Subject: programmable toy police car for four-year-olds

Hello,

We make toys and want to add a police car to our range of first coding toys. It is a small floor robot. The child keys in a route on its roof, presses start, and the car drives the steps in order with lamps and a siren. The child needs commands for forward, back, left turn, right turn, siren, start, pause and clear. There must also be a choice of free play, game or off.

We plan 100,000 cars a year. To fit our gift tray, the car may be at most 135 mm long, 105 mm wide and 85 mm high. With its cells it should weigh no more than 350 g, so that a small child can lift it in one hand. It runs on 4.5 V from ordinary replaceable cells. These may be reached only with a tool, and nothing small may come loose when they are changed.

One step forward should be about 120 mm and take 1.5 s at most. A quarter turn should be right within 5 degrees and be made on the spot, because routes are laid out in squares. It will run on hard floors and short-pile carpet.

Children will drop it, lean on it and push it along by hand. It must survive a 900 mm drop, a 110 N press anywhere on the roof and a 70 N pull on a wheel, and pass EN 71-1 and EN IEC 62115.

Our factory cost should stay under 8 euros without cells. We have moulding, pressing, die-casting, turning, wire-forming, printing and electronics lines, and regular suppliers for rubber, foam, fasteners, motors and packaging. Our line tests modules before final assembly, so the whole drive must run on a bench by itself.

Kind regards,
Product management, preschool toys

**Design reasoning**

## What the floor and the child ask for

I take the car at 275 g, or 2.7 N. Drag on short carpet at a fifth of the weight is 0.5 N, so driving is easy. The child sets the hard cases:

- A 900 mm drop: 0.275 × 9.81 × 0.9 = 2.4 J.
- A 110 N press on the roof's edge, 36.7 mm off centre above the rear axle. With the tyres' middles 39.7 mm from the centre, the nearer wheel takes (36.7 + 39.7) / 79.3 of it, about 106 N.
- A sudden push by hand against a geared wheel.

## Turning on the spot inside the gift tray

| Choice | Taken | Rival | Why the rival loses |
|---|---|---|---|
| Steering | Two driven rear wheels, skid under the nose | Steered front axle | With a 57 mm wheelbase and 35° of lock it turns about a point 81 mm away and leaves its square |
| Motors | Crosswise and overlapping, one ahead of the axle, one behind | End to end | Motor 27, gear case 21 and wheel 12 mm a side make 120 mm; 105 is allowed |
| Measuring distance | Brushed motors with slotted discs | Geared steppers | Dearer, against the 8 euro aim |
| Cells | Three AAA | Three AA | The bay grows 12 mm, the car reaches 132 of 135 mm and gains 35 g |
| Keys | Caps on one rubber mat | Eight separate switches | Eight more parts to place and solder |

The front wheels hang 0.35 mm clear of the floor with the play in their saddles taken up, so they don't scrub in a turn. An acetal skid 77 mm ahead of the rear axle carries the nose. If it bears a third of the weight at a friction of 0.4, turning it takes 0.36 × 77 / 79.3 = 0.35 N at each tyre, or 6 mN m.

## 104 to 1 behind a 33 mm wheel

A size-130 motor gives 0.5 mN m at 7,000 rpm. Four spur stages of 10:30, 10:30, 10:32 and 10:36 make 103.7 to 1. The wheel turns at 67 rpm and the car runs at 117 mm/s. At 60% efficiency each wheel has 31 mN m, or 1.9 N at the tread. Both together exceed what the tyres could grip even with all the weight on them (2.7 N × 0.7 = 1.9 N), so a larger motor would gain nothing.

Three equal stages would need wheels of 47 teeth. At module 0.5 the case would then hang 2.2 mm above the ground, below the chassis floor. With 36 teeth it ends at 4.9 mm, over a shallow hollow in the floor.

A disc with 12 slots sits on the first gear. It gives 12 × 34.56 = 415 pulses a wheel turn: 0.25 mm of travel, or 0.36° of yaw.

Both trains share one centre frame. The second side is the first after a half turn, so one cover mould serves both sides and one 30-tooth compound gear is used four times. That serves the cost aim.

## When the child pushes back

A sudden 20 N push at one tread is 330 mN m. On the last 10-tooth pinion that is 37 N, or 37 / (3.2 × 0.5 × 0.25) = 92 MPa, more than acetal stands. So the output gear runs loose on its axle, and a spring presses it against six sloping face teeth on a hub. I aim for slip at 50 to 60 mN m, which puts about 17 MPa on the pinion. The motor driver's current limit gives 50 mN m, so at the lower end no margin is left: a lower limit or a stiffer clutch spring must part the two.

Each half axle runs in the frame and in a tube on the cover that ends at x = 33.4 mm. Under 106 N at the tyre's middle, its 2.8 mm section at the wheel's inner face sees 106 × 5.7 / 2.155 = 280 MPa. That calls for steel, and a stronger one than C10C, which yields at about 300 MPa cold-drawn and far lower soft, with the knurl's notch still to be counted. The covers' wings are screwed to the chassis 3.4 mm inboard of the wheels, so this load reaches the chassis there, as a pull on the screws.

## Keys that work when pressed at the edge

Eight caps sit captive under the roof on silicone domes. A dome closes its contact after about 0.5 mm. Stop posts end the travel at 1.5 mm, or 1.8 mm for the start key, so a key pressed at one edge still moves 0.75 mm at its middle. The posts also take a hard press off the domes, except at the arrow keys' inner edges, which have none yet and need two each, one on either side of the dome. The lenses have legs on the same board, which hangs from the roof on six screws. A three-position slider sets free play, off and game.

## Cells behind a tool

The cells lie crosswise in the floor between the axles. The door has three hooks and one M2.5 screw. The screw's waist hangs in the door's tapped hole, so it can't fall out. It bites in a brass insert, because this joint is opened often; the other screws tap straight into plastic.

## Materials and processes at 100,000 a year

| Pieces | Material | Process | What it asks of the shape |
|---|---|---|---|
| Shell, chassis, bumper, windscreen, keys, knob, door, clamp, gear frame and covers, wheels | ABS | Injection moulding | Mostly 1.6 to 2 mm walls, drafted; wheel openings run out to the rim |
| Lenses | PC | Injection moulding | Even 1.4 mm wall |
| Gears, clutch hubs, encoder discs, skid | Acetal | Injection moulding | Thinned webs |
| Tyres | TPE | Injection moulding | Bore 0.8 mm under its seat |
| Contact mat | Silicone | Rubber moulding | Vents under the domes |
| Axles | Steel C10C, nickel-plated; the half axles need a stronger one | Cold heading | Steps and an upset collar |
| Battery contacts | Steel DC01, nickel-plated | Stamping | Flat, with barbs |
| Springs | Spring steel | Coiling | Plain coils |
| Boards | FR4 | Etching and reflow | Flat outline |

ABS takes the drop better than plain polystyrene, and comes in all the colours.

## Bought parts and leads

I buy the motors, photo interrupters, speaker, slide switch, LEDs, 2 mm gear pins, plugs and screws. There are 26 leads in five plugs on the main board, no two alike. None crosses a moving joint. A clip on each gear cover keeps the motor leads off the tyres. The ribbon to the roof has a slack loop, so the shell can be tipped open.

## Order of assembly and service

1. The motors go into the frame with their pinions on. Gears, axle and cover follow, one side at a time, then the wheels. This unit runs on the bench.
2. The chassis gets its skid, insert and contacts, then the drive, speaker, front axle, clamp and main board.
3. The windscreen and bumper go on the shell. It is then filled upside down: lenses, keys, slider knob, mat, key board.
4. The leads are plugged in and four screws from below close the car. The cells and their door come last. The same screws open it for repair.

## Check against the brief

| Target | Verdict |
|---|---|
| 135 × 105 × 85 mm | Met: 120.3 × 92 × 76 mm |
| 350 g | Met by estimate: 275 g; to be weighed |
| 4.5 V, ordinary cells | Met: three AAA in series |
| Cells by tool only, nothing loose | Met: captive screw |
| All commands, three modes | Met: eight keys, one slider; two LEDs and a speaker for lamps and siren |
| 120 mm step in 1.5 s | Met by calculation at 4.5 V: 1.0 s at running speed; to be worked out with the driver's loss, and tested with worn cells, which must still give 120 / 1.5 = 80 mm/s |
| Quarter turn on the spot, within 5° | To be tested: the pulses are fine enough, but slip needs a trim |
| Hard floor, short carpet | To be tested on carpet, once the front wheels are kept clear of the pile |
| 900 mm drop | To be tested |
| 110 N on the roof | To be tested, above all at the key board's front screws and where one key post takes it all; the half axles need their stronger steel first |
| 70 N on a wheel | To be tested: the wheel's press fit decides |
| EN 71-1, EN IEC 62115 | To be tested |
| Drive runs by itself | Met: frame, motors, gears and wheels are one unit before the chassis |
| 100,000 a year | Not shown: the processes suit it, but cavities and cycle times have to be worked out, and cold heading, which you don't list, asked of your fastener supplier |
| 8 euros | Not costed: the parts list has to be priced; served by brushed motors, one mat and shared gears and covers |

Weak spots that stay open, the first and third also for your answer:

- The clutch depends on friction between dry teeth, and the encoder can't see it slip. A route is lost after a hard push, unless the axle gets its own sensor.
- In carpet, even short pile, the front wheels drag once skid and tyres sink in by more than 0.35 mm. A broader skid or a higher front axle must prevent it.
- At 0.9 A, cells that yield 0.6 Ah last about 40 minutes of constant driving. That is the price of AAA; longer runs would take AA.
- The interrupter's size is assumed until a supplier is chosen.

design.py (build123d, millimetres) builds the pieces and their assembly, and ends with product, the parts list, where each made piece names the folder of its shop programs. Part 1 of 2:

FILE: design.py
"""Programmable toy police car: a floor robot with a roof keypad and two geared rear wheels."""

import math
from functools import cache

from build123d import *


# ---- Moulding
WALL = 2  # shell
THIN = 1.6  # chassis, gear case and door
DRAFT, PIN_DRAFT, SHUT_DRAFT = 1, 0.6, 3  # walls, bosses and ribs, faces where steel shuts on steel
SCREW_D, SCREW_L, LONG_SCREW_L = 2.6, 8, 10  # tapping screws
PILOT, CLEAR, BOSS_D, WELL_D = 2.05, 2.9, 5.2, 5.6  # their holes, bosses and head wells

# ---- Wheels
WHEEL_D, WHEEL_W, WHEEL_X = 33, 12, 34  # WHEEL_X: the inner face
FRONT_Y, REAR_Y, AXLE_Z = 28, -29, WHEEL_D / 2
AXLE_D, AXLE_END, KNURL_L, PRESS, RUN = 3, 44, 7, 0.04, 0.15  # PRESS: before the knurl, which adds about 0.15
TYRE_SEAT_D, TYRE_Z, TYRE_W, TYRE_EDGE, TYRE_STRETCH = 29, 1.3, 8.7, 0.5, 0.8  # the tyre lies in a groove of the rim
RIM_D, RIM_LIP_D = 32.4, 30.6  # the groove's outer and inner wall
FRONT_LIFT = 0.5  # the nose glides on a skid, so that the front wheels don't scrub in a turn; they land when a child leans on the car
SKID_Y, SKID_R, SKID_LAND, SKID_STUD, SKID_HEAD = 48, 9, 0.5, (3.6, 1.6), (5, 0.9)  # its hollow stud is staked inside the floor
HUB_D, HUB_CAP_D, HUB_CAP_DIP, STUDS, STUD_CIRCLE = 6.4, 22, 1.2, 5, 7

# ---- Body shell
FLOOR_Z, RIM_Z, ROOF_Z = 3, 4.8, 70
CEILING_Z = ROOF_Z - WALL
RIM_HALF, SIDE_LEAN = 42, 2
ROOF_HALF, SHOULDER_SLOPE, SHOULDER_R = 36.7, 1.4, 3.5  # the chamfer along each roof edge
CAB_Y, CAB_BOW, CAB_R, CAB_LEAN = 53.7, 2.8, 27, 2.2
TAIL_Y, TAIL_BOW, TAIL_R = -60.3, 1.5, 10
NOSE_Y, NOSE_CORNER, NOSE_ROOT, NOSE_Z = 54.7, (39.4, 51.5), (40.2, 42), 37
GRILLE_Y, GRILLE_HALF, GRILLE_Z = 57.1, 16, 28
ARCH_R, ARCH_SHIFT = 17.7, 2  # the opening; each flare leans toward the sill
ARCH_ROWS = [(38, 21.8, 43), (41, 20.6, 41.3), (43, 17.6, 39.3), (44.6, 11.8, 37), (45.5, 5, 34.8)]  # x, radius, top
SILL_X, SILL_Z, SILL_R, SILL_REACH = 44.4, 25, 3, 9  # SILL_REACH: how near it runs to the axles
SCREEN_Y, SCREEN_Z, SCREEN_SEAT, SCREEN_LAP = 55.9, 70.7, 0.9, 2
SCREEN_REAR_Y, SCREEN_CORNER, SCREEN_WIDEST, SCREEN_FRONT = 29.6, (33, 27.4), (34.6, 41), (34, 58)
SCREEN_FACET_X, SCREEN_FACET_SLOPE = 33, 1
SCREEN_BROW_Z, SCREEN_BROW_SLOPE = 69.8, 9  # the facet along its rear edge
SHELF_Y, SHELF_HALF = 38.5, 31.2  # the dashboard under the windscreen
SCREEN_SCREWS, SCREEN_BOSS_Z = [(x, 44) for x in (-11, 11)], 50
NOSE_SCREWS, NOSE_BOSS_Z = [(x, 46) for x in (-28, 28)], 27
TAIL_SCREWS, TAIL_BOSS_Z = [(x, -51.3) for x in (-32.7, 32.7)], 50

# ---- Bumper
PANEL_Z, PANEL_T, WING_Y = 35.5, 1.8, 47.8
BAR_Y, BAR_CORNER, BAR_ROOT, BAR_R, BAR_Z, BAR_EDGE_R = 60, (40.2, 56.3), (42.6, 46), 7, 17, 2
LAMP_X, LAMP_Y, LAMP_Z, LAMP_R = 30, 55.3, 25, 11
LUG_W, LUG_T = 7, 1.8

# ---- Roof: keys, lenses and slider
KEY_GAP, KEY_WALL, KEY_TOP, FLANGE = 0.2, 1.2, 1.9, 1.2
KEY_TRAVEL, START_TRAVEL = 1.5, 1.8  # to the stop posts; a key makes contact at a third of it, and its middle goes half of it if an edge is pressed
SYMBOL, SYMBOL_SLOPE = 0.7, 35  # the keys' recessed signs
PAD_Y, START_D, START_H = -19.3, 27.5, 3.2
RING_OUT, RING_IN, RING_GAP, ARROW_H = 26, 17.8, 5.3, 2.4
RING_MID = (RING_OUT + RING_IN) / 2
ARROW_TURNS, DIAGONALS = (0, 90, 180, 270), (45, 135, 225, 315)
SMALL_D, SMALL_H, COLLAR_D, COLLAR_H = 13.8, 2.6, 16.2, 0.5
SMALL_KEYS = [(x, -44.5) for x in (-25.4, 25.4)]
HEEL_W = 5  # a tab behind each small key keeps it from tipping
BAR_CENTRE_Y, PLINTH, PLINTH_R, PLINTH_H = 17, (67, 16.8), 4.5, 1.2
SIREN, SIREN_H = (21.6, 14), 5.6
LENS, LENS_X, LENS_R, LENS_H, LENS_SLOPE, LENS_WALL = (19.6, 14), 22.4, 3.4, 6, 1.9, 1.4
SLIDER, SLOT, KNOB, KNOB_H, SLIDER_STEP = (-27.5, 1.2), (10.6, 6.2), (5.3, 5.6), 2.6, 2
KNOB_SHUTTER, KNOB_RIDGE = (14, 6.4), (1.5, 4.6, 0.5)  # the shutter closes the slot from below
KNOB_PLATE, RAIL_H, KNOB_PLAY, KNOB_OVERRUN = (6.4, 8), 1.6, 0.25, 0.3  # past a detent by KNOB_OVERRUN, the knob's foot meets the slot's end
POST_D, POST_ANGLE, INDEX_W = 2, 24, 1.2  # the keys' stop posts, and the ribs that keep round keys from turning

# ---- Boards and contact mat
BOARD_T, BOARD_HOLE = 1.6, 2.9
KEY_BOARD_TOP, KEY_BOARD_HALF, KEY_BOARD_Y, KEY_BOARD_CORNER = 61, 35, (-52, 31.5), 8
KEY_BOARD_SCREWS = [(side * x, y) for x, y in ((31, -7), (31, -32), (12.8, 27.6)) for side in (-1, 1)]  # the front pair carries the light bar
MAT_T, MAT_R, LOBE_R, NECK_W, MAT_PEG_R, MAT_PRELOAD = 1.2, 28.6, 5.3, 6.8, 23.5, 0.2
DOME_D, DOME_FOOT_D, DOME_WEB, PILL_D, PILL_T, PILL_GAP, VENT = 5, 7.2, 0.7, 4, 0.5, 0.7, (1, 0.3)
SWITCH, LEVER, LEVER_H = (13, 5, 3.5), 2, 7.5
LED_LEAD = 4
MAIN_BOARD_Z, MAIN_BOARD_HALF, MAIN_BOARD_Y = 24.5, 24, (-3.5, 31.5)
MAIN_BOARD_SCREWS, MAIN_BOARD_RESTS = [(-20.5, 1), (20.5, 19)], [(20.5, 1), (-20.5, 19)]
PH, PH_SMD, XH = (2, 1.9, 4.5, 8), (2, 3.95, 5, 8.6), (2.5, 2.4, 5.75, 9.8)  # JST series: pitch, length beyond ways x pitch, depth, mated height
PLUGS = {"battery": (XH, 2, -18.5, 27.3), "speaker": (PH, 2, 18, 27.5), "motors": (PH, 4, -9, 0.5), "encoders": (PH, 6, 6, 0.5),
         "ribbon": (PH, 12, 0, 27.5)}  # series, ways, x, y; no two are alike
KEY_PLUG_Y, WIRE_D = 12, 0.9

# ---- Chassis, battery bay and speaker
FENDER_X, FENDER_GAP, LIP_T, LIP_H, FIT, SUMP = 33, 17.5, 1.2, 2.5, 0.15, 0.4
CELL_D, CELL_L, CELL_Z, CELL_PITCH, BAY_Y = 10.3, 44.3, 10, 10.8, 9.8  # IEC R03 (AAA)
BAY_HALF, BAY_W, BAY_Z, BAY_R = 23.5, 32.8, 15.5, 5.2
CONTACT_X, CONTACT_T, CONTACT_W, CONTACT_UP, CONTACT_DOWN, BARB = 25.1, 0.4, 8.8, 3.5, 4.8, 0.3
DIMPLE_D, DIMPLE_H, TAG_W, TAG_UP, TAG_HOLE, TAG_HOLE_UP = 1.7, 0.8, 3, 10.5, 1.5, 8.9
CELL_SPRING_D, CELL_SPRING_FREE, CELL_SPRING_WIRE = 4.2, 7.5, 0.4  # it bears inside the least minus contact of IEC 60086-2, 4.3 across
SCOOP_X, SCOOP_W, SCOOP_REACH, SCOOP_Z = -14, 14, 6, 12.5  # room for a fingertip beside the first cell's plus end
CELL_SPRING_L = 2 * (CONTACT_X - CONTACT_T) - DIMPLE_H - CELL_L
DOOR_X, DOOR_W, DOOR_SLIDE, DOOR_SCREW, EAR_W = (-29.9, 29.6), 34.4, 1.4, (32.2, -0.5), 8.4
TAB_YS, CORNER_TAB_Y, TAB_W, TAB_T, TAB_REACH, HOOK_PLAY = (1, 18.6), 20.6, 8, 1.3, 1.3, 0.2  # the third hook holds the front corner at the screw's end
DOOR_RIB_T, DOOR_RIBS = 1.1, ((CELL_PITCH / 2, 2.6), (BAY_W / 2 - 0.75, 2))  # from the bay's middle, and height: between and beside the cells
DOOR_TOP, HEAD_Z = FLOOR_Z + THIN, 5.4  # HEAD_Z: where the screw heads in the floor bear
DOOR_SCREW_D, DOOR_PITCH, DOOR_SCREW_L, DOOR_THREAD_L, WAIST_D = 2.5, 0.45, 8, 3, 1.9  # a captive screw: its waist lies in the door's tapped hole
INSERT_D, INSERT_HOLE, INSERT_L, INSERT_BOSS_D = 4.6, 4, 4, 8  # heat-set insert M2.5: over its knurl, and the hole that it is melted into
INSERT_Z = HEAD_Z + DOOR_SCREW_L - DOOR_THREAD_L
SPEAKER_Y, SPEAKER_D, SPEAKER_H, SPEAKER_Z, MAGNET_D = 41.5, 27, 5, 6.6, 13
SOUND_SLOTS, SOUND_Y, SOUND_PITCH = (12, 19, 22), 32.4, 3.6
PAD_D, PAD_T, PAD_SQUEEZE = 11, 3, 1
CLAMP_Z, CLAMP_T, CLAMP_Y, CLAMP_SCREWS = AXLE_Z + FRONT_LIFT + AXLE_D / 2 + RUN, 3, (24.5, 38), [(x, 33) for x in (-26.7, 26.7)]

# ---- Gearbox: X along the car from the rear axle, Y up from it, Z outward from the middle wall
MODULE, PRESSURE_ANGLE, SHIFT, BACKLASH = 0.5, 20, 0.35, 0.06  # off the wheels' teeth
JOURNAL = 0.08  # play in each bore of the train; with it and the shafts' zones taken up, the contact ratio stays above 1
PINION_TEETH, WHEEL_TEETH = 10, (36, 32, 30, 30)  # from the axle back to the motor: 103.7 to 1
SHAFT_ANGLES, SHAFT_ZONE = (15, 125, 15, 106), 0.14
MID, CASE_Z, CASE_WALL, GEAR_ROOM = 1, 19.5, 1.8, 0.42
FACE, LAYER, FIRST_Z, END_PLAY = 3, 3.6, 2.6, 0.15
PIN_D, PIN_L, PIN_BOSS_D, PIN_FLOAT, PIN_Z = 2, 20, 3.9, 0.5, {1: 2, 2: 2, 3: 0.05}  # ISO 2338
PIN_PRESS, PIN_GRIP = 0.02, 1.8  # a light press at the floor of each pin's seat; the drafted rest guides it
GEAR_BORE, STUB_D, STUB_KEY, STUB_L = PIN_D + JOURNAL, 4.1, (2.55, 0.82), 5
OUTPUT_Z, OUTPUT_W = 14.2, 3.2  # the output gear has room to back off by DOG_H when the clutch slips
SHANK_D, COLLAR_Z, AXLE_COLLAR, SHOULDER_Z = 4, 5, (6.4, 1.2), OUTPUT_Z + OUTPUT_W  # the clutch hub is pressed home against the shoulder
WHEEL_SEAT_D = 2.8  # its knurl stays under AXLE_D, and passes through hub and cover
CLUTCH_D, CLUTCH_T, CLUTCH_L, DOGS, DOG_H, DOG_TIP, DOG_R, DOG_ROOM = 12, 1.8, 6.8, 6, 0.8, 0.3, (3.4, 5.7), 0.4
CLUTCH_SPRING_D, CLUTCH_SPRING_WIRE, CLUTCH_SPRING_FREE, CLUTCH_SPRING_L = 5.3, 0.5, 11.3, OUTPUT_Z - COLLAR_Z - AXLE_COLLAR[1]
DISC_D, DISC_T, DISC_SLOTS, DISC_SLOT, DISC_HUB_D = 13, 1, 12, (2.4, 1.1), 6
SENSOR, SENSOR_SLOT, SENSOR_FLANGE, SENSOR_REACH = (4, 6), (2.5, 5), (8, 1.2), 3.9
CAN_D, CAN_W, CAN_L, NOSE_BOSS, END_BOSS, SHAFT_D, SHAFT_L = 20, 15, 25, (6.15, 1.6), (10, 2), 2, 9.5  # size 130
BRUSH_CAP, TAG_X, TAG_Y, TAG_Z = (0.8, 10, 5), 10.5, 4, 22.5  # its tags stand on one flat side of the brush cap
PINION_Z, PINION_L, PINION_ROOM = 1.4, 5, 3.9
COVER_SCREWS, CORE_D, COVER_LIP, LEAD_IN = [(-15.5, 5), (7, 29.5), (16.8, -7.3)], 3, 1.5, 0.4  # the axle and the gear shafts lie between the screws; the lip ends short of the output gear's teeth
TUBE_D, TUBE_END = 6.2, 33.4
WING_HALF, WING_T, MOUNT_U, MOUNT_X = 13, 2.6, 9, 30.6  # each cover's wings are screwed to the chassis, next to the wheel
EYE_D, EYE_SLIT, EYE_OFFSET = 2.2, 0.8, (-10.3, 9)  # the clip for a motor's leads, from the motor's axis

BASE = (Align.CENTER, Align.CENTER, Align.MIN)


def lean(height, angle=DRAFT):
    """How far a wall of that height moves over at that angle."""
    return abs(height) * math.tan(math.radians(angle))


def polar(radius, angle, start=(0, 0)):
    return start[0] + radius * math.cos(math.radians(angle)), start[1] + radius * math.sin(math.radians(angle))


def gear_train():
    """Places of the axle, the three gear shafts and the motor, and the turn of each gear at which its teeth mesh."""
    places, turns = [(0, 0)], [0]
    for teeth, angle in zip(WHEEL_TEETH, SHAFT_ANGLES):
        places.append(polar(MODULE * (teeth + PINION_TEETH) / 2, angle, places[-1]))
        turns.append((angle + 180 + 180 / PINION_TEETH - (turns[-1] - angle) * teeth / PINION_TEETH) % (360 / PINION_TEETH))
    return places, turns


SHAFTS, GEAR_TURNS = gear_train()
MOTOR_AT, DISC_AT = SHAFTS[4], SHAFTS[3]
SLEEVE_AT = (-MOTOR_AT[0], MOTOR_AT[1])  # each side carries the can of the other side's motor
GEAR_Z = {1: FIRST_Z + 2 * LAYER, 2: FIRST_Z + LAYER, 3: FIRST_Z}
COMPOUND_L = FACE + (FACE + 1) + STUB_L
GEAR_END = {1: GEAR_Z[2] + COMPOUND_L, 2: GEAR_Z[2] + COMPOUND_L, 3: GEAR_Z[3] + COMPOUND_L}
DISC_Z = GEAR_END[3] - DISC_T / 2
SENSOR_Y = MOTOR_AT[1] + PINION_ROOM + CASE_WALL - 0.1
EYE_AT = (SLEEVE_AT[0] + EYE_OFFSET[0], SLEEVE_AT[1] + EYE_OFFSET[1])
MOUNTS = [(side * MOUNT_X, REAR_Y + way * MOUNT_U) for side in (1, -1) for way in (1, -1)]
FRONT_Z = AXLE_Z + FRONT_LIFT
CELL_YS = [BAY_Y + k * CELL_PITCH for k in (-1, 0, 1)]
CONTACTS = [*(polar(RING_MID, 90 + turn, (0, PAD_Y)) for turn in ARROW_TURNS), (0, PAD_Y), (0, BAR_CENTRE_Y), *SMALL_KEYS]
ARROW_POSTS = [polar(RING_OUT, 90 + side * POST_ANGLE) for side in (1, -1)]
START_POSTS = [(side * START_D / 2, 0) for side in (1, -1)]


# ---------------------------------------------------------------- features that many pieces share
def pull(plan, z0, z1, grow=0, draft=DRAFT, mode=Mode.ADD):
    """Extrudes the sketch plan(grow) from z0 to z1, with its walls leaning in by the draft."""
    loft([Pos(0, 0, z0) * plan(grow), Pos(0, 0, z1) * plan(grow - lean(z1 - z0, draft))], ruled=True, mode=mode)


def post(d, z0, z1, draft=PIN_DRAFT, mode=Mode.ADD):
    """A round boss at each current location: d across at z0, widening by the draft toward z1."""
    radii = [d / 2, d / 2 + lean(z1 - z0, draft)][:: 1 if z1 > z0 else -1]
    with Locations((0, 0, min(z0, z1))):
        if draft:
            Cone(*radii, abs(z1 - z0), align=BASE, mode=mode)
        else:
            Cylinder(d / 2, abs(z1 - z0), align=BASE, mode=mode)


def bore(d, z0, z1, draft=0):
    """A hole at each current location: d across at its mouth z0, narrowing by the draft toward z1."""
    post(d, z0, z1, -draft, Mode.SUBTRACT)


def seat(d, floor, mouth):
    """A drafted hole for a pin or an axle at each current location: d across at its floor, with a lead-in at its mouth."""
    post(d, floor, mouth, mode=Mode.SUBTRACT)
    lead_in(d + 2 * lean(mouth - floor, PIN_DRAFT), mouth, 1 if floor > mouth else -1, LEAD_IN)


def lead_in(d, z, way, depth=0.3):
    """The chamfer at the mouth of a hole of diameter d that runs from z along way."""
    bore(d + 2 * depth, z, z + way * (depth + 0.1), 45)


def flare(plan, z, way, grow):
    """The chamfer at the mouth of a pocket of any plan, which runs from z along way."""
    pull(plan, z, z + way * (LEAD_IN + 0.1), grow + LEAD_IN, 45, Mode.SUBTRACT)


def oblong(w, h, r=0, at=(0, 0), turn=0):
    """The plan of a rectangle, with round corners if r is given."""

    def plan(grow):
        with BuildSketch() as sketch:
            with Locations(at):
                if r:
                    RectangleRounded(w + 2 * grow, h + 2 * grow, max(r + grow, 0.2), rotation=turn)
                else:
                    Rectangle(w + 2 * grow, h + 2 * grow, rotation=turn)
        return sketch.sketch

    return plan


def span(x0, x1, y0, y1, r=0):
    return oblong(abs(x1 - x0), abs(y1 - y0), r, ((x0 + x1) / 2, (y0 + y1) / 2))


def disc(d, at=(0, 0)):
    def plan(grow):
        with BuildSketch() as sketch:
            with Locations(at):
                Circle(d / 2 + grow)
        return sketch.sketch

    return plan


def bowed(front, corner, root, r=0):
    """The plan of a front that is bowed from corner to corner, with straight sides that run back to the root."""

    def plan(grow):
        (cx, cy), (rx, ry) = (corner[0] + grow, corner[1] + grow), (root[0] + grow, root[1])
        with BuildSketch() as sketch:
            with BuildLine():
                ThreePointArc((cx, cy), (0, front + grow), (-cx, cy))
                Polyline((-cx, cy), (-rx, ry), (rx, ry), (cx, cy))
            make_face()
            if r:
                fillet(sketch.vertices().group_by(Axis.Y)[-1], max(r + grow, 0.3))
        return sketch.sketch

    return plan


def belt(circles):
    """The plan that a belt round these (centre, radius) encloses; they are listed anticlockwise."""

    def plan(grow):
        pairs = list(zip(circles, circles[1:] + circles[:1]))
        normals = [math.degrees(math.atan2(b[1] - a[1], b[0] - a[0]) - math.acos((ra - rb) / math.dist(a, b))) for (a, ra), (b, rb) in pairs]
        with BuildSketch() as sketch:
            with BuildLine():
                for ((a, ra), (b, rb)), before, after in zip(pairs, normals[-1:] + normals, normals):
                    CenterArc(a, ra + grow, before, (after - before) % 360)
                    Line(polar(ra + grow, after, a), polar(rb + grow, after, b))
            make_face()
        return sketch.sketch

    return plan


def turned(points):
    """A half section through the Z axis, from (radius, z) corners."""
    with BuildSketch(Plane.XZ) as sketch:
        with BuildLine():
            Polyline(*points, close=True)
        make_face()
    return sketch.sketch


def top_edges(part):
    return part.faces().sort_by(Axis.Z)[-1].outer_wire().edges()


# ---------------------------------------------------------------- the skin
nose_plan = bowed(NOSE_Y, NOSE_CORNER, NOSE_ROOT, 1)
grille_plan = bowed(GRILLE_Y, (GRILLE_HALF, GRILLE_Y - 0.4), (GRILLE_HALF + 2, GRILLE_Y - 8))
gate_relief = bowed(GRILLE_Y + 0.9, (4.5, GRILLE_Y + 0.8), (6, GRILLE_Y - 1))  # in the bumper, for the stub of the chassis's gate
bar_plan = bowed(BAR_Y, BAR_CORNER, BAR_ROOT, BAR_R)


def side_view(x, inset, front, rear, top=ROOF_Z, foot=0):
    """The cab's profile at x: tail, roof, and the curve down to the nose."""
    high = top - inset
    with BuildSketch(Plane.YZ.offset(x)) as view:
        Polygon((rear + inset - lean(RIM_Z - foot), foot), (front - inset + lean(RIM_Z - foot, CAB_LEAN), foot),
                (front - inset - lean(high - RIM_Z, CAB_LEAN), high), (rear + inset + lean(high - RIM_Z), high), align=None)
        fillet(view.vertices().group_by(Axis.Y)[-1].sort_by(Axis.X)[0], TAIL_R - inset)
        fillet(view.vertices().group_by(Axis.Y)[-1].sort_by(Axis.X)[-1], CAB_R - inset)
    return view.sketch


def crown(inset, front=CAB_Y, top=ROOF_Z, foot=-3):
    """Three profiles across the car, which bow the nose and the tail."""
    bows = {x: (x / ROOF_HALF) ** 2 for x in (-RIM_HALF - 1, 0, RIM_HALF + 1)}
    return [side_view(x, inset, front - CAB_BOW * bow, TAIL_Y + TAIL_BOW * bow, top, foot) for x, bow in bows.items()]


def shoulder(side, crease, slope, reach, inset=0, front=CAB_Y, top=ROOF_Z):
    """Two profiles whose loft chamfers one side, from the crease out to reach."""
    bow = (crease / ROOF_HALF) ** 2
    return [side_view(side * x, inset * math.hypot(1, slope) + slope * (x - crease), front - CAB_BOW * bow, TAIL_Y + TAIL_BOW * bow, top, side - 1)
            for x in (-RIM_HALF - 2, reach)]


@cache
def cab_form(inset=0):
    with BuildPart() as cab:
        loft(crown(inset))
        for side in (1, -1):
            loft(shoulder(side, ROOF_HALF, SHOULDER_SLOPE, RIM_HALF + 0.5 - inset, inset), ruled=True, mode=Mode.INTERSECT)
        pull(oblong(2 * RIM_HALF, 140), RIM_Z - 2, ROOF_Z + 2, lean(2, SIDE_LEAN) - inset, SIDE_LEAN, Mode.INTERSECT)
        if not inset:
            flanks = cab.faces().sort_by(Axis.X)
            fillet([e for f in (flanks[0], flanks[-1]) for e in f.edges() if e.center().Z > RIM_Z], SHOULDER_R)
    return cab.part


def archway(x, y, radius, top, draft, foot=0):
    """A round arch on leaning legs, square to the axles."""
    centre, left, right = (y, top - radius), 180 - draft, draft
    feet = [(p[0] + way * lean(p[1] - foot, draft), foot) for p, way in ((polar(radius, left, centre), -1), (polar(radius, right, centre), 1))]
    with BuildSketch(Plane.YZ.offset(x)) as arch:
        with BuildLine():
            CenterArc(centre, radius, right, left - right)
            Polyline(polar(radius, left, centre), *feet, polar(radius, right, centre))
        make_face()
    return arch.sketch


@cache
def skin_form(inset=0):
    """The shell's outer body, or with an inset the room inside it."""
    with BuildPart() as nose:
        pull(nose_plan, RIM_Z - 1, NOSE_Z - inset, lean(1) - inset)
        if not inset:
            fillet([e for e in top_edges(nose) if e.center().Y > NOSE_ROOT[1] + 1], 0.3)
        pull(grille_plan, RIM_Z - 1.5, GRILLE_Z - 0.8 * inset, lean(1.5) - 0.8 * inset)
    with BuildPart() as flares:
        for y in (FRONT_Y - ARCH_SHIFT, REAR_Y + ARCH_SHIFT):
            loft([archway(x - 0.8 * inset, y, radius - 0.6 * inset, top - 0.6 * inset, DRAFT) for x, radius, top in ARCH_ROWS])
        with BuildSketch(Plane.XZ.offset(-FRONT_Y + SILL_REACH)) as sill:
            Polygon((ROOF_HALF - inset, 1), (SILL_X - inset, 1), (SILL_X - inset - lean(SILL_Z - 1), SILL_Z - inset), (ROOF_HALF - inset, SILL_Z + 3 - inset), align=None)
            fillet(sill.vertices().sort_by(Axis.Y)[-2], SILL_R - inset)
        extrude(amount=FRONT_Y - REAR_Y - 2 * SILL_REACH)
    with BuildPart() as skin:
        add(cab_form(inset))
        add(nose.part)
        add(flares.part)
        add(flares.part.mirror(Plane.YZ))
        split(bisect_by=Plane.XY.offset(RIM_Z - 0.25 * inset))
    return skin.part


def screen_plan(grow, swell=0):
    """The windscreen from above. swell widens its high rear end, which evens out the gap that the draft leaves."""
    (cx, cy), (wx, wy), (fx, fy) = SCREEN_CORNER, SCREEN_WIDEST, SCREEN_FRONT
    rear, middle, front = grow + swell, grow + 0.8 * swell, grow - 0.5 * swell
    with BuildSketch() as sketch:
        with BuildLine():
            ThreePointArc((-cx - rear, cy - rear), (0, SCREEN_REAR_Y - rear), (cx + rear, cy - rear))
            for side in (1, -1):
                ThreePointArc((side * (cx + rear), cy - rear), (side * (wx + middle), wy), (side * (fx + front), fy))
            Line((fx + front, fy), (-fx - front, fy))
        make_face()
    return sketch.sketch


@cache
def screen_window():
    """The opening under the windscreen, down to the dashboard."""
    with BuildPart() as window:
        pull(screen_plan, ROOF_Z + 2, NOSE_Z, 0.8 - SCREEN_LAP, SHUT_DRAFT - 0.8)
    return window.part


def rim_notches(reach=70):
    """The wheel openings and the notches for the bumper's lugs, which are open to the rim."""
    with BuildPart() as notches:
        for side in (1, -1):
            for y in (FRONT_Y, REAR_Y):
                extrude(archway(side * FENDER_X, y, ARCH_R, AXLE_Z + ARCH_R, SHUT_DRAFT - 0.8), amount=reach - FENDER_X, dir=(side, 0, 0))
        for x, y in NOSE_SCREWS:
            with BuildSketch(Plane.XZ.offset(-y - BOSS_D / 2 - 0.5)):
                with Locations((x, NOSE_BOSS_Z + 0.1)):
                    Trapezoid(LUG_W + 0.4 + 2 * lean(NOSE_BOSS_Z, SHUT_DRAFT - 0.8), NOSE_BOSS_Z, 90.8 - SHUT_DRAFT, align=(Align.CENTER, Align.MAX))
            extrude(amount=y - reach - 10)
    return notches.part


def arrow_plan(grow, turn=0, at=(0, 0), ends=None):
    """One arc key, which points to +y before it is turned."""
    apex = (RING_GAP / 2 - (grow if ends is None else ends)) * math.sqrt(2)
    with BuildSketch() as sketch:
        Circle(RING_OUT + grow)
        Circle(RING_IN - grow, mode=Mode.SUBTRACT)
        Polygon((0, apex), (40, apex + 40), (-40, apex + 40), align=None, mode=Mode.INTERSECT)
        fillet(sketch.vertices(), max(0.9 + (grow if ends is None else ends), 0.2))
    return Pos(at) * Rot(0, 0, turn) * sketch.sketch


def lens_plan(grow, side=1, at=(0, 0), inner=None):
    """One lens: round corners at its outer end, square ones next to the siren key."""
    x0, x1, half = -LENS[0] / 2 - (grow if inner is None else inner), LENS[0] / 2 + grow, LENS[1] / 2 + grow
    with BuildSketch() as sketch:
        Polygon((x0, -half), (x1, -half), (x1, half), (x0, half), align=None)
        fillet(sketch.vertices().group_by(Axis.X)[-1], max(LENS_R + 0.6 * grow, 0.5))
    return Pos(at) * Rot(0, 0, 90 - 90 * side) * sketch.sketch


def roof_openings():
    """Each opening of the roof as (plan, height of the face that it breaks through)."""
    return [(disc(START_D, (0, PAD_Y)), ROOF_Z),
            *[(lambda g, turn=turn: arrow_plan(g, turn, (0, PAD_Y)), ROOF_Z) for turn in ARROW_TURNS],
            *[(disc(SMALL_D, at), ROOF_Z + COLLAR_H) for at in SMALL_KEYS],
            (oblong(*SIREN, at=(0, BAR_CENTRE_Y)), ROOF_Z + PLINTH_H),
            *[(lambda g, side=side: lens_plan(g, side, (side * LENS_X, BAR_CENTRE_Y)), ROOF_Z + PLINTH_H) for side in (1, -1)],
            (oblong(SLOT[0] - 2 * KEY_GAP, SLOT[1] - 2 * KEY_GAP, 1.4, SLIDER), ROOF_Z)]


def heel_plan(grow, at=(0, 0)):
    """The tab behind a small key."""
    with BuildSketch() as sketch:
        Circle(SMALL_D / 2 + FLANGE + grow)
        Rectangle(HEEL_W + 2 * grow, SMALL_D, align=(Align.CENTER, Align.MAX), mode=Mode.INTERSECT)
    return Pos(at) * sketch.sketch


def heel_pockets(grow=0):
    """Flat seats for those tabs, where the roof curves down to the tail"""
    with BuildPart() as pockets:
        for at in SMALL_KEYS:
            pull(lambda g: heel_plan(g, at), CEILING_Z + grow, CEILING_Z - 3, KEY_GAP + 0.05 + grow, -DRAFT)
    return pockets.part


def make_body_shell():
    with BuildPart() as rebate:  # the windscreen lies in it
        pull(lambda g: screen_plan(g, -0.5), ROOF_Z + 2, NOSE_Z, 0.7, PIN_DRAFT)
        loft(crown(SCREEN_SEAT), mode=Mode.SUBTRACT)
    with BuildPart() as tail_bosses:
        with Locations(*TAIL_SCREWS):
            post(BOSS_D, TAIL_BOSS_Z, ROOF_Z)
        add(cab_form(WALL / 2), mode=Mode.INTERSECT)
    with BuildPart() as plinths:
        pull(oblong(*PLINTH, PLINTH_R, (0, BAR_CENTRE_Y)), ROOF_Z - 1, ROOF_Z + PLINTH_H, 0.1, SHUT_DRAFT)
        fillet(top_edges(plinths), 0.5)
        with Locations(*SMALL_KEYS):
            post(COLLAR_D - 0.4, ROOF_Z + COLLAR_H, ROOF_Z - 1.5, 15)
    with BuildPart() as shell:
        add(skin_form())
        add(plinths.part)
        add(skin_form(WALL), mode=Mode.SUBTRACT)
        add(rebate.part, mode=Mode.SUBTRACT)
        add(screen_window(), mode=Mode.SUBTRACT)
        add(rim_notches(), mode=Mode.SUBTRACT)
        # Dashboard, with wells for the windscreen's screws and bosses for the chassis
        extrude(Pos(0, 0, NOSE_Z) * bowed(NOSE_Y - 1.5, (SHELF_HALF, NOSE_Y - 3.5), (SHELF_HALF, SHELF_Y))(0), amount=WALL, dir=(0, 0, -1))
        with Locations(*SCREEN_SCREWS):
            post(WELL_D + 2 * THIN - 0.6, SCREEN_BOSS_Z, NOSE_Z - 1)
            post(WELL_D, SCREEN_BOSS_Z - THIN, NOSE_Z - WALL - 1, mode=Mode.SUBTRACT)
            bore(CLEAR, SCREEN_BOSS_Z + 1, SCREEN_BOSS_Z - WALL)
        with Locations(*NOSE_SCREWS):
            post(BOSS_D, NOSE_BOSS_Z, NOSE_Z - 1)
            bore(PILOT, NOSE_BOSS_Z, NOSE_Z + 0.5, PIN_DRAFT)
        add(tail_bosses.part)
        with Locations(*TAIL_SCREWS):
            bore(PILOT, TAIL_BOSS_Z, CEILING_Z - 1.5, PIN_DRAFT)
        # Under the roof: bosses for the key board, ribs and pegs for the mat, index ribs, slider rails
        with Locations(*KEY_BOARD_SCREWS):
            post(BOSS_D, KEY_BOARD_TOP, CEILING_Z + 0.2)
            bore(PILOT, KEY_BOARD_TOP, CEILING_Z + 0.1, PIN_DRAFT)
        for angle in DIAGONALS:
            inner, outer = START_D / 2 + 0.6, MAT_PEG_R - 3
            pull(oblong(outer - inner, INDEX_W, 0, polar((inner + outer) / 2, angle, (0, PAD_Y)), angle), CEILING_Z + 0.5, KEY_BOARD_TOP + MAT_T - MAT_PRELOAD, 0, PIN_DRAFT)
            with Locations(polar(MAT_PEG_R, angle, (0, PAD_Y))):
                post(POST_D, KEY_BOARD_TOP + 0.1, CEILING_Z + 0.5)
        for x, y in SMALL_KEYS:
            pull(oblong(INDEX_W, 2.4, 0, (x, y + SMALL_D / 2 + 1.7)), CEILING_Z + 0.5, CEILING_Z - 2.6, 0, PIN_DRAFT)
        for side in (1, -1):
            pull(oblong(SLOT[0], 1.1, 0, (SLIDER[0], SLIDER[1] + side * (SLOT[1] / 2 + 0.7))), CEILING_Z + 0.5, CEILING_Z - RAIL_H)
        for plan, top in roof_openings():
            pull(plan, CEILING_Z - 2, top + 0.5, KEY_GAP + lean(2), mode=Mode.SUBTRACT)
        add(heel_pockets(), mode=Mode.SUBTRACT)
    return shell.part


def make_windscreen():
    sag = SCREEN_REAR_Y - SCREEN_CORNER[1]
    radius = (SCREEN_CORNER[0] ** 2 + sag**2) / (2 * sag)  # of the rear edge
    with BuildPart() as brow:
        revolve(turned([(radius - 2, SCREEN_BROW_Z - lean(2, SCREEN_BROW_SLOPE)), (radius + 5, SCREEN_BROW_Z + lean(5, SCREEN_BROW_SLOPE)), (radius + 5, SCREEN_Z + 2), (radius - 2, SCREEN_Z + 2)]), Axis.Z)
    with BuildPart() as bosses:
        with Locations(*SCREEN_SCREWS):
            post(BOSS_D, SCREEN_BOSS_Z, ROOF_Z)
        loft(crown(0), mode=Mode.INTERSECT)
    with BuildPart() as screen:
        loft(crown(0, SCREEN_Y, SCREEN_Z, -4))
        for side in (1, -1):
            loft(shoulder(side, SCREEN_FACET_X, SCREEN_FACET_SLOPE, ROOF_HALF, 0, SCREEN_Y, SCREEN_Z), ruled=True, mode=Mode.INTERSECT)
        pull(lambda g: screen_plan(g, 0.35), NOSE_Z, ROOF_Z + 2, 0, PIN_DRAFT, Mode.INTERSECT)
        loft(crown(SCREEN_SEAT - 0.1), mode=Mode.SUBTRACT)
        with Locations((0, SCREEN_REAR_Y - radius)):
            add(brow.part, mode=Mode.SUBTRACT)
        add(bosses.part)
        with Locations(*SCREEN_SCREWS):
            bore(PILOT, SCREEN_BOSS_Z, SCREEN_BOSS_Z + 10.5, PIN_DRAFT)
    return screen.part


def bar_band(inset):
    """The side view of the bumper bar, whose top and underside close in toward the front."""
    reach = BAR_Y + 2 - NOSE_ROOT[1]
    with BuildSketch(Plane.YZ) as band:
        Polygon((NOSE_ROOT[1], FLOOR_Z + inset), (BAR_Y + 2, FLOOR_Z + inset + lean(reach)), (BAR_Y + 2, BAR_Z - inset - lean(reach, 4)), (NOSE_ROOT[1], BAR_Z - inset), align=None)
    return band.sketch


def bumper_bar(inset=0):
    with BuildPart() as bar:
        extrude(bar_plan(-inset), amount=PANEL_Z)
        extrude(bar_band(inset), amount=SILL_X, both=True, mode=Mode.INTERSECT)
        if not inset:
            fillet([e for e in top_edges(bar) if e.center().Y > BAR_ROOT[1] + 1], BAR_EDGE_R)
    return bar.part


def make_bumper():
    with BuildPart() as bumper:
        pull(nose_plan, FLOOR_Z + 1, PANEL_Z, 0.1 + PANEL_T)
        fillet([e for e in top_edges(bumper) if e.center().Y > NOSE_ROOT[1] + 1], 0.6)
        add(bumper_bar())
        with Locations(*[(side * LAMP_X, LAMP_Y - LAMP_R, LAMP_Z) for side in (1, -1)]):
            Sphere(LAMP_R)
        pull(nose_plan, FLOOR_Z - 1, PANEL_Z + 4, 0.1 + lean(RIM_Z - FLOOR_Z + 1), mode=Mode.SUBTRACT)
        add(bumper_bar(THIN), mode=Mode.SUBTRACT)
        pull(grille_plan, FLOOR_Z - 1, GRILLE_Z + 0.1, 0.1 + lean(RIM_Z - FLOOR_Z + 1), mode=Mode.SUBTRACT)
        pull(gate_relief, FLOOR_Z - 1, RIM_Z + 1, 0, 0, Mode.SUBTRACT)
        split(bisect_by=Plane.XZ.offset(-WING_Y), keep=Keep.BOTTOM)
        # Lugs that the two front screws of the chassis pass through
        for x, y in NOSE_SCREWS:
            with BuildSketch(Plane.XZ.offset(-(NOSE_Y - 1.2))):
                with Locations((x, NOSE_BOSS_Z - LUG_T / 2)):
                    Rectangle(LUG_W, LUG_T + 0.12)
            extrude(amount=NOSE_Y - 1.2 - y + 3.2, taper=PIN_DRAFT)
        with Locations(*NOSE_SCREWS):
            bore(CLEAR, NOSE_BOSS_Z + 1, NOSE_BOSS_Z - LUG_T - 1)
    return bumper.part


# ---------------------------------------------------------------- keys, lenses and slider: z = 0 is the roof's top
FLANGE_Z = -WALL - FLANGE
BOARD_Z = KEY_BOARD_TOP - ROOF_Z


def hollow_key(plan, flange, height, posts, centre=(0, 0), travel=KEY_TRAVEL):
    """Gives a key cap its flange, its hollow, the cross that presses the dome, and its stop posts"""
    extrude(Pos(0, 0, FLANGE_Z) * flange, amount=FLANGE, dir=(0, 0, 1))
    pull(plan, FLANGE_Z, height - KEY_TOP, -KEY_WALL, mode=Mode.SUBTRACT)
    for turn in (0, 90):
        pull(oblong(6.6, KEY_WALL, 0, centre, turn), height - KEY_TOP + 0.3, FLANGE_Z, 0, PIN_DRAFT)
    with Locations(*posts):
        post(POST_D, BOARD_Z + travel, FLANGE_Z)


def make_start_key():
    with BuildSketch() as flange:
        Circle(START_D / 2 + FLANGE + 0.1)
        with PolarLocations(START_D / 2 + 1.3, len(DIAGONALS), DIAGONALS[0]):
            Rectangle(2, INDEX_W + 0.3, mode=Mode.SUBTRACT)
    with BuildPart() as key:
        pull(disc(START_D), -WALL, START_H)
        fillet(top_edges(key), 1.8)
        hollow_key(disc(START_D), flange.sketch, START_H, START_POSTS, travel=START_TRAVEL)
    return key.part


def make_arrow_key():
    with BuildSketch() as flange:
        add([arrow_plan(0.05), arrow_plan(FLANGE, ends=-1.5)])
    with BuildPart() as key:
        pull(arrow_plan, -WALL, ARROW_H)
        fillet(top_edges(key), 0.6)
        with BuildSketch(Plane.XY.offset(ARROW_H)) as arrow:
            Polygon((-6.4, RING_IN + 1.2), (6.4, RING_IN + 1.2), (0, RING_OUT - 0.8), align=None)
            Circle(RING_IN + 2.3, mode=Mode.SUBTRACT)
            fillet(arrow.vertices(), 0.55)
        extrude(amount=-SYMBOL, taper=SYMBOL_SLOPE, mode=Mode.SUBTRACT)
        hollow_key(arrow_plan, flange.sketch, ARROW_H, ARROW_POSTS, (0, RING_MID))
    return key.part


def small_key(bars):
    """A small round key with recessed bars, each given as (x, turn, length)."""
    with BuildSketch() as flange:
        Circle(SMALL_D / 2 + FLANGE + 0.1)
        with Locations((0, -3)):
            Rectangle(2 * SMALL_D, SMALL_D, align=(Align.CENTER, Align.MAX), mode=Mode.SUBTRACT)
        with Locations((0, SMALL_D / 2 + 1.3)):
            Rectangle(INDEX_W + 0.3, 2, mode=Mode.SUBTRACT)
        Circle(SMALL_D / 2 + 0.05)
        add(heel_plan(0))
    with BuildPart() as key:
        pull(disc(SMALL_D), -WALL, SMALL_H)
        fillet(top_edges(key), 1.3)
        for x, turn, length in bars:
            pull(oblong(length, 2.2, 0.8, (x, 0), turn), SMALL_H, SMALL_H - SYMBOL, 0, SYMBOL_SLOPE, Mode.SUBTRACT)
        hollow_key(disc(SMALL_D), flange.sketch, SMALL_H, [(side * SMALL_D / 2, 0) for side in (1, -1)])
    return key.part


def make_clear_key():
    return small_key([(0, 45, 9.2), (0, -45, 9.2)])


def make_pause_key():
    return small_key([(-1.9, 90, 7.6), (1.9, 90, 7.6)])


def make_siren_key():
    with BuildPart() as key:
        pull(oblong(*SIREN), -WALL, SIREN_H)
        fillet(top_edges(key).filter_by(Axis.X), 2.4)
        slope, floor = lean(SYMBOL, SYMBOL_SLOPE), SIREN_H - SYMBOL
        revolve(turned([(2.4, SIREN_H), (2.4 + slope, floor), (4.1 - slope, floor), (4.1, SIREN_H)]), Axis.Z, mode=Mode.SUBTRACT)
        hollow_key(oblong(*SIREN), oblong(SIREN[0] + 0.1, SIREN[1] + 2 * FLANGE)(0), SIREN_H, [(x, side * SIREN[1] / 2) for x in (-7, 7) for side in (1, -1)])
    return key.part


def lens_sections(inset, foot):
    """The lens stands straight in the plinth, and slopes in above it."""
    return [Pos(0, 0, foot) * lens_plan(0.08 - inset), Pos(0, 0, PLINTH_H + 0.3 - inset / 4) * lens_plan(-inset),
            Pos(0, 0, LENS_H - inset) * lens_plan(-LENS_SLOPE - 0.7 * inset, inner=-0.6 - inset)]


def make_lens():
    with BuildPart() as lens:
        loft(lens_sections(0, -WALL), ruled=True)
        fillet(top_edges(lens), 0.9)
        with BuildSketch(Plane.XY.offset(FLANGE_Z)):  # flange
            add(lens_plan(0.15))
            with Locations((-2, 0)):
                Rectangle(10, LENS[1] + 2 * FLANGE)
            with Locations((LENS[0] / 2, 0)):
                Rectangle(2 * FLANGE, 6)
        extrude(amount=FLANGE)
        loft(lens_sections(LENS_WALL, FLANGE_Z), ruled=True, mode=Mode.SUBTRACT)
        with Locations(*[(-2, side * LENS[1] / 2) for side in (1, -1)]):  # legs that stand on the key board
            post(POST_D, BOARD_Z, FLANGE_Z)
    return lens.part


def make_slider_knob():
    plate_z, plate_top = BOARD_Z + SWITCH[2] + KNOB_PLAY, -WALL - RAIL_H - KNOB_PLAY
    with BuildPart() as knob:
        pull(oblong(*KNOB, 0.9), plate_top, KNOB_H, 0.05)
        fillet(top_edges(knob), 0.5)
        pull(oblong(*KNOB_RIDGE[:2]), KNOB_H - 0.2, KNOB_H + KNOB_RIDGE[2], 0, 15)
        pull(oblong(SLOT[0] - 2 * (SLIDER_STEP + KNOB_OVERRUN), KNOB[1] + 0.2, 1.6), plate_top, -WALL / 2)  # foot
        with BuildSketch(Plane.XY.offset(plate_z)):
            RectangleRounded(*KNOB_PLATE, 0.6)
            RectangleRounded(*KNOB_SHUTTER, 0.8)
        extrude(amount=plate_top - plate_z)
        pull(oblong(LEVER, LEVER), plate_z, KNOB_H - THIN, 0.12, PIN_DRAFT, Mode.SUBTRACT)  # socket for the switch lever
    return knob.part


def make_contact_mat():
    """Eight silicone domes on one sheet; z = 0 lies on the key board"""
    top, pill = ROOF_Z + FLANGE_Z + MAT_PRELOAD - KEY_BOARD_TOP, PILL_GAP + PILL_T
    foot, neck = DOME_FOOT_D / 2, DOME_D / 2
    with BuildPart() as dome:
        revolve(turned([(0, pill), (PILL_D / 2, pill), (PILL_D / 2, 2.6), (neck, 2.6), (foot, MAT_T), (foot, 0), (foot + DOME_WEB + 0.3, 0), (foot + DOME_WEB + 0.3, MAT_T),
                        (foot + DOME_WEB, MAT_T), (neck, 2.6 + 1.3 * DOME_WEB), (neck - 0.1, top), (0, top)]), Axis.Z)
    with BuildPart() as mat:
        with BuildSketch():
            with Locations((0, PAD_Y)):
                Circle(MAT_R)
            for at in CONTACTS[5:]:
                add(belt([((0, PAD_Y), NECK_W / 2), (at, NECK_W / 2)])(0))
                add(disc(2 * LOBE_R, at)(0))
            add(oblong(SWITCH[0] + 3, SWITCH[1] + 3, 1, SLIDER)(0), mode=Mode.SUBTRACT)
            with Locations((0, PAD_Y)):
                with PolarLocations(0, len(ARROW_TURNS)):
                    with Locations(*ARROW_POSTS):
                        Circle(POST_D / 2 + 0.4, mode=Mode.SUBTRACT)
                with Locations(*START_POSTS):
                    Circle(POST_D / 2 + 0.4, mode=Mode.SUBTRACT)
                with PolarLocations(MAT_PEG_R, len(DIAGONALS), DIAGONALS[0]):
                    Circle(POST_D / 2 + 0.05, mode=Mode.SUBTRACT)
            with Locations(*CONTACTS):
                Circle(foot + 0.3, mode=Mode.SUBTRACT)
        extrude(amount=MAT_T)
        with Locations(*CONTACTS):
            add(dome.part)
        with BuildSketch():  # channels that let the air out of each dome
            with Locations(*[(0, y) for y in sorted({round(y, 3) for _, y in CONTACTS})]):
                Rectangle(2 * KEY_BOARD_HALF, VENT[0])
        extrude(amount=VENT[1], mode=Mode.SUBTRACT)
    return mat.part


# ---------------------------------------------------------------- boards: z = 0 is the underside
KEY_BOARD_OUTLINE = [(KEY_BOARD_HALF, KEY_BOARD_Y[1]), (-KEY_BOARD_HALF, KEY_BOARD_Y[1]), (-KEY_BOARD_HALF, KEY_BOARD_Y[0] + KEY_BOARD_CORNER),
                     (KEY_BOARD_CORNER - KEY_BOARD_HALF, KEY_BOARD_Y[0]), (KEY_BOARD_HALF - KEY_BOARD_CORNER, KEY_BOARD_Y[0]), (KEY_BOARD_HALF, KEY_BOARD_Y[0] + KEY_BOARD_CORNER)]
MAIN_BOARD_OUTLINE = [(MAIN_BOARD_HALF, MAIN_BOARD_Y[1]), (-MAIN_BOARD_HALF, MAIN_BOARD_Y[1]), (-MAIN_BOARD_HALF, MAIN_BOARD_Y[0]), (MAIN_BOARD_HALF, MAIN_BOARD_Y[0])]


def bare_board(outline, screws):
    with BuildPart() as board:
        with BuildSketch():
            Polygon(*outline, align=None)
            with Locations(*screws):
                Circle(BOARD_HOLE / 2, mode=Mode.SUBTRACT)
        extrude(amount=BOARD_T)
    return board.part


def make_key_board():
    return bare_board(KEY_BOARD_OUTLINE, KEY_BOARD_SCREWS)


def make_main_board():
    return bare_board(MAIN_BOARD_OUTLINE, MAIN_BOARD_SCREWS)


# ---------------------------------------------------------------- chassis, door, contacts and clamp
def door_plan(grow, slide=0):
    """The door, with the lobe that covers the finger scoop; slide lengthens it by the way that it moves."""
    rear, front = BAY_Y - DOOR_W / 2, BAY_Y + DOOR_W / 2
    with BuildSketch() as sketch:
        add(span(DOOR_X[0], DOOR_X[1] + slide, rear, front, 1)(grow))
        add(span(SCOOP_X - SCOOP_W / 2 - 1, SCOOP_X + SCOOP_W / 2 + 1 + slide, rear - SCOOP_REACH, BAY_Y, 5)(grow))
    return sketch.sketch


def door_room(grow):
    return door_plan(grow, DOOR_SLIDE)


ear_room, insert_boss, screw_slot = (belt([(DOOR_SCREW, d / 2), ((DOOR_SCREW[0] + DOOR_SLIDE, DOOR_SCREW[1]), d / 2)]) for d in (EAR_W, INSERT_BOSS_D, CLEAR))
ear_neck = span(DOOR_X[1] - 2, DOOR_SCREW[0], DOOR_SCREW[1] - EAR_W / 2 + 0.5, DOOR_SCREW[1] + EAR_W / 2 - 0.5)
scoop_plan = span(SCOOP_X - SCOOP_W / 2, SCOOP_X + SCOOP_W / 2, BAY_Y - BAY_W / 2 - SCOOP_REACH, CELL_YS[0] + 2, 4)
sump_plan = oblong(2 * (CASE_Z + THIN + 1), 11, 1, (0, REAR_Y))  # keeps the floor clear of the gear case
TOWERS = [*[(at, NOSE_BOSS_Z - LUG_T) for at in NOSE_SCREWS], *[(at, TAIL_BOSS_Z) for at in TAIL_SCREWS]]
# Each of the door's hooks as (x of the face that it reaches out from, y, height of its underside)
HOOKS = [*[(DOOR_X[0], y, RIM_Z + HOOK_PLAY) for y in TAB_YS], (DOOR_X[1] - TAB_T, CORNER_TAB_Y, DOOR_TOP + THIN + HOOK_PLAY)]
# Each contact as (end of the bay, y, number of cells that it touches)
CONTACT_SEATS = [(-1, CELL_YS[0], 1), (1, CELL_YS[2], 1), (-1, BAY_Y + CELL_PITCH / 2, 2), (1, BAY_Y - CELL_PITCH / 2, 2)]


def bay_form(half, grow):
    with BuildPart() as bay:
        pull(oblong(2 * half, BAY_W + 2 * grow, at=(0, BAY_Y)), DOOR_TOP - 0.5 * (not grow), BAY_Z + grow, 0.1, PIN_DRAFT)
        fillet(top_edges(bay).filter_by(Axis.X), BAY_R + grow)
    return bay.part

def make_chassis():
    shoulder_y = TAIL_Y + TAIL_BOW + SHOULDER_SLOPE * (RIM_HALF - ROOF_HALF)
    with BuildPart() as chassis:
        with BuildSketch(Plane.XY.offset(FLOOR_Z)):
            with BuildLine():
                ThreePointArc((-ROOF_HALF, TAIL_Y + TAIL_BOW), (0, TAIL_Y), (ROOF_HALF, TAIL_Y + TAIL_BOW))
                Polyline((ROOF_HALF, TAIL_Y + TAIL_BOW), (RIM_HALF, shoulder_y), (RIM_HALF, REAR_Y), (SILL_X, REAR_Y), (SILL_X, FRONT_Y), (FENDER_X, NOSE_ROOT[1] + 2),
                         (-FENDER_X, NOSE_ROOT[1] + 2), (-SILL_X, FRONT_Y), (-SILL_X, REAR_Y), (-RIM_HALF, REAR_Y), (-RIM_HALF, shoulder_y), (-ROOF_HALF, TAIL_Y + TAIL_BOW))
            make_face()
            add([nose_plan(0), grille_plan(0)])
            with Locations(*[(side * (FENDER_X + 10), y) for side in (1, -1) for y in (FRONT_Y, REAR_Y)]):
                Rectangle(20, 2 * FENDER_GAP, mode=Mode.SUBTRACT)
        extrude(amount=RIM_Z - FLOOR_Z)
        # Lips that locate the shell
        with BuildSketch(Plane.XY.offset(RIM_Z)):
            for side in (1, -1):
                add(oblong(LIP_T, 16, at=(side * (SILL_X - WALL - FIT - 0.1 - LIP_T / 2), (FRONT_Y + REAR_Y) / 2))(0))
                add(oblong(14, LIP_T, at=(side * 16, TAIL_Y + WALL + FIT + 0.35 + LIP_T / 2), turn=2 * side)(0))
                add(oblong(5, LIP_T, at=(side * 20, NOSE_Y - WALL - FIT - 0.9 - LIP_T / 2), turn=-4.7 * side)(0))
        extrude(amount=LIP_H, taper=SHUT_DRAFT)
        # Wheel-house walls, which run on as girders between the wheels, with saddles for the front axle and seats for the gear covers' wings and tubes
        for side in (1, -1):
            for y0, y1, top in ((FRONT_Y - FENDER_GAP, FRONT_Y + FENDER_GAP, CLAMP_Z), (TAIL_SCREWS[0][1], REAR_Y + FENDER_GAP, AXLE_Z), (REAR_Y, FRONT_Y, INSERT_Z + INSERT_L)):
                pull(span(side * FENDER_X, side * (FENDER_X - THIN - 0.2), y0, y1), RIM_Z, top, 0, PIN_DRAFT)
        for x, y in MOUNTS:
            pull(oblong(7, LIP_T, at=(x - math.copysign(3.5, x), y)), RIM_Z, AXLE_Z - 4, 0, PIN_DRAFT)
        with Locations(*MOUNTS):
            post(BOSS_D, AXLE_Z, RIM_Z)
            bore(PILOT, AXLE_Z, RIM_Z, PIN_DRAFT)
        for y, z, d in ((FRONT_Y, FRONT_Z, AXLE_D + 2 * RUN), (REAR_Y, AXLE_Z, TUBE_D + 2 * RUN)):
            with BuildSketch(Plane.YZ):
                with Locations((y, z + 5)):
                    SlotCenterToCenter(10, d, rotation=90)
            extrude(amount=WHEEL_X, both=True, mode=Mode.SUBTRACT)
        # Screw towers, the bay with its door frame, posts for the main board, bosses for the clamp, the speaker's ring
        for at, top in TOWERS:
            with Locations(at):
                post(WELL_D + 2 * THIN - 0.6, top, RIM_Z)
        pull(door_room, DOOR_TOP, DOOR_TOP + THIN, THIN)
        pull(ear_room, DOOR_TOP, HEAD_Z + 2 * THIN, THIN)
        add(bay_form(CONTACT_X + THIN, THIN))
        pull(scoop_plan, DOOR_TOP, SCOOP_Z + THIN, THIN)
        pull(insert_boss, HEAD_Z + 2 * THIN, INSERT_Z + INSERT_L)
        with Locations(*MAIN_BOARD_SCREWS):
            post(BOSS_D, MAIN_BOARD_Z, BAY_Z + 1)
            bore(PILOT, MAIN_BOARD_Z, BAY_Z + THIN - 0.3, PIN_DRAFT)
        with Locations(*MAIN_BOARD_RESTS):
            post(POST_D + 0.4, MAIN_BOARD_Z, BAY_Z + 1)
        with Locations(*CLAMP_SCREWS):
            post(BOSS_D, CLAMP_Z, RIM_Z)
            bore(PILOT, CLAMP_Z, RIM_Z, PIN_DRAFT)
        with BuildSketch(Plane.XY.offset(RIM_Z)):
            with Locations((0, SPEAKER_Y)):
                Circle(SPEAKER_D / 2 + 0.25)
                Circle(SPEAKER_D / 2 - 1.4, mode=Mode.SUBTRACT)
        extrude(amount=SPEAKER_Z - RIM_Z)
        for angle in DIAGONALS:
            pull(oblong(1.5, 6, 0, polar(SPEAKER_D / 2 + 0.95, angle, (0, SPEAKER_Y)), angle), RIM_Z, SPEAKER_Z + 2.4)
        with BuildSketch(Plane.XY.offset(FLOOR_Z)):
            for k, length in enumerate(SOUND_SLOTS):
                with Locations((0, SOUND_Y + k * SOUND_PITCH)):
                    SlotOverall(length, SOUND_PITCH / 2)
            with Locations((0, SKID_Y)):
                Circle((SKID_STUD[0] + RUN) / 2)
        extrude(amount=RIM_Z - FLOOR_Z, mode=Mode.SUBTRACT)
        pull(sump_plan, RIM_Z, RIM_Z - SUMP, 0, 45, Mode.SUBTRACT)
        # What is open from below: screw wells, the door's recess, the bay and the contacts' slots
        for at, top in TOWERS:
            with Locations(at):
                post(WELL_D, top - THIN, FLOOR_Z, mode=Mode.SUBTRACT)
                bore(CLEAR, top, top - THIN)
        for plan, top in ((door_room, DOOR_TOP), (ear_neck, DOOR_TOP), (ear_room, HEAD_Z + THIN)):
            pull(plan, FLOOR_Z, top, FIT + 0.05, mode=Mode.SUBTRACT)
        add(bay_form(BAY_HALF, 0), mode=Mode.SUBTRACT)
        pull(scoop_plan, DOOR_TOP - 0.5, SCOOP_Z, mode=Mode.SUBTRACT)
        for y in (BAY_Y - CELL_PITCH / 2, BAY_Y + CELL_PITCH / 2):
            pull(oblong(2 * BAY_HALF - 10, 1.1, at=(0, y)), BAY_Z + 0.5, BAY_Z - 2.5)
        for end, y, cells in CONTACT_SEATS:
            half = (CONTACT_W + (cells - 1) * CELL_PITCH) / 2
            for x0, x1, w in ((CONTACT_X - CONTACT_T + 0.02, CONTACT_X - 0.02, half + 0.1), (BAY_HALF - 1, CONTACT_X, half - 0.9)):
                pull(span(end * x0, end * x1, y - w, y + w), CELL_Z + CONTACT_UP, DOOR_TOP - 0.5, 0, -PIN_DRAFT, Mode.SUBTRACT)
            if cells == 1:
                pull(span(end * (CONTACT_X - 1), end * CONTACT_X, y - TAG_W / 2 - 0.2, y + TAG_W / 2 + 0.2), CELL_Z + CONTACT_UP, BAY_Z + THIN + 0.5, 0, -PIN_DRAFT, Mode.SUBTRACT)
        for y in TAB_YS:
            pull(span(DOOR_X[0] - TAB_REACH, DOOR_X[0] + TAB_T + DOOR_SLIDE, y - TAB_W / 2 - 0.2, y + TAB_W / 2 + 0.2), RIM_Z, DOOR_TOP + THIN + 0.5, 0.05, 0, Mode.SUBTRACT)
            pull(span(DOOR_X[0] - FIT, DOOR_X[0] + TAB_T + DOOR_SLIDE, y - TAB_W / 2 - 0.2, y + TAB_W / 2 + 0.2), FLOOR_Z + 1, RIM_Z, 0.05, 0, Mode.SUBTRACT)
        x, y, z = HOOKS[-1]
        pull(span(x - FIT, x + TAB_T + DOOR_SLIDE + FIT, y - TAB_W / 2 - 0.2, y + TAB_W / 2 + 0.2), DOOR_TOP, z, 0, 0, Mode.SUBTRACT)
        pull(screw_slot, HEAD_Z + THIN, INSERT_Z, mode=Mode.SUBTRACT)  # the loosened screw hangs in it while the door slides
        with Locations(DOOR_SCREW):
            bore(INSERT_HOLE, INSERT_Z + INSERT_L, INSERT_Z)
            lead_in(INSERT_HOLE, INSERT_Z + INSERT_L, -1)
    return chassis.part


def make_battery_door():
    with BuildPart() as door:
        with BuildSketch(Plane.XY.offset(FLOOR_Z)):
            add([door_plan(0), ear_neck(0), disc(EAR_W, DOOR_SCREW)(0)])
        extrude(amount=THIN)
        with Locations(DOOR_SCREW):
            post(EAR_W - 0.2, HEAD_Z + THIN, DOOR_TOP)
            bore(WELL_D, FLOOR_Z, HEAD_Z, PIN_DRAFT)
            bore(DOOR_SCREW_D, HEAD_Z, HEAD_Z + THIN)
        for x, y, z in HOOKS:
            pull(span(x - TAB_REACH - 0.1, x, y - TAB_W / 2 - 0.1, y + TAB_W / 2 + 0.1), FLOOR_Z, DOOR_TOP, 0, 0, Mode.SUBTRACT)  # the mould reaches the hook through it
            with BuildSketch(Plane.XZ.offset(-y)):
                Polygon((x, DOOR_TOP), (x + TAB_T, DOOR_TOP), (x + TAB_T, z + TAB_T), (x - TAB_REACH, z + TAB_T), (x - TAB_REACH, z + 0.3), (x - TAB_REACH + 0.4, z), (x, z), align=None)
            extrude(amount=TAB_W / 2, both=True)
        for offset, height in DOOR_RIBS:
            for y in (BAY_Y - offset, BAY_Y + offset):
                pull(span(0.4 - BAY_HALF, BAY_HALF - DOOR_SLIDE - 0.4, y - DOOR_RIB_T / 2, y + DOOR_RIB_T / 2), DOOR_TOP, DOOR_TOP + height, 0, PIN_DRAFT)
        with BuildSketch(Plane.XY.offset(FLOOR_Z)):  # grooves for the thumb
            with Locations((DOOR_X[0] + 9, BAY_Y)):
                with GridLocations(2.6, 0, 4, 1):
                    SlotOverall(14, 1.2, rotation=90)
        extrude(amount=THIN / 4, mode=Mode.SUBTRACT)
    return door.part


def skid(stud_l, head=None):
    """A polished dome under the nose; z = 0 lies on the floor that the car runs on."""
    edge = math.degrees(math.acos(1 - (FLOOR_Z - SKID_LAND) / SKID_R))
    with BuildPart() as part:
        with BuildSketch(Plane.XZ):
            with BuildLine():
                dome = CenterArc((0, SKID_R), SKID_R, -90, edge)
                Polyline(dome @ 1, ((dome @ 1).X, FLOOR_Z), (0, FLOOR_Z), (0, 0))
            make_face()
        revolve(axis=Axis.Z)
        post(SKID_STUD[0], FLOOR_Z + stud_l, FLOOR_Z, 0)
        if head:
            post(head[0], FLOOR_Z + stud_l - head[1], FLOOR_Z + stud_l, 0)
        bore(SKID_STUD[1], FLOOR_Z + stud_l, 2)
    return part.part


def make_nose_skid():
    return skid(RIM_Z - FLOOR_Z + SKID_HEAD[1], SKID_HEAD)


def contact_outline(cells):
    """A contact's blank about the middle of its cells, with a barb on each edge; a single one has a solder tag."""
    half = (CONTACT_W + (cells - 1) * CELL_PITCH) / 2
    right = [(half, -CONTACT_DOWN), (half, -3.2), (half + BARB, -3), (half + BARB, -2.4), (half, -1), (half, CONTACT_UP)]
    right += [(TAG_W / 2, CONTACT_UP), (TAG_W / 2, TAG_UP)] * (cells == 1)
    return right + [(-x, y) for x, y in reversed(right)]


def dimples(cells):
    return [((k - (cells - 1) / 2) * CELL_PITCH, 0) for k in range(cells)]
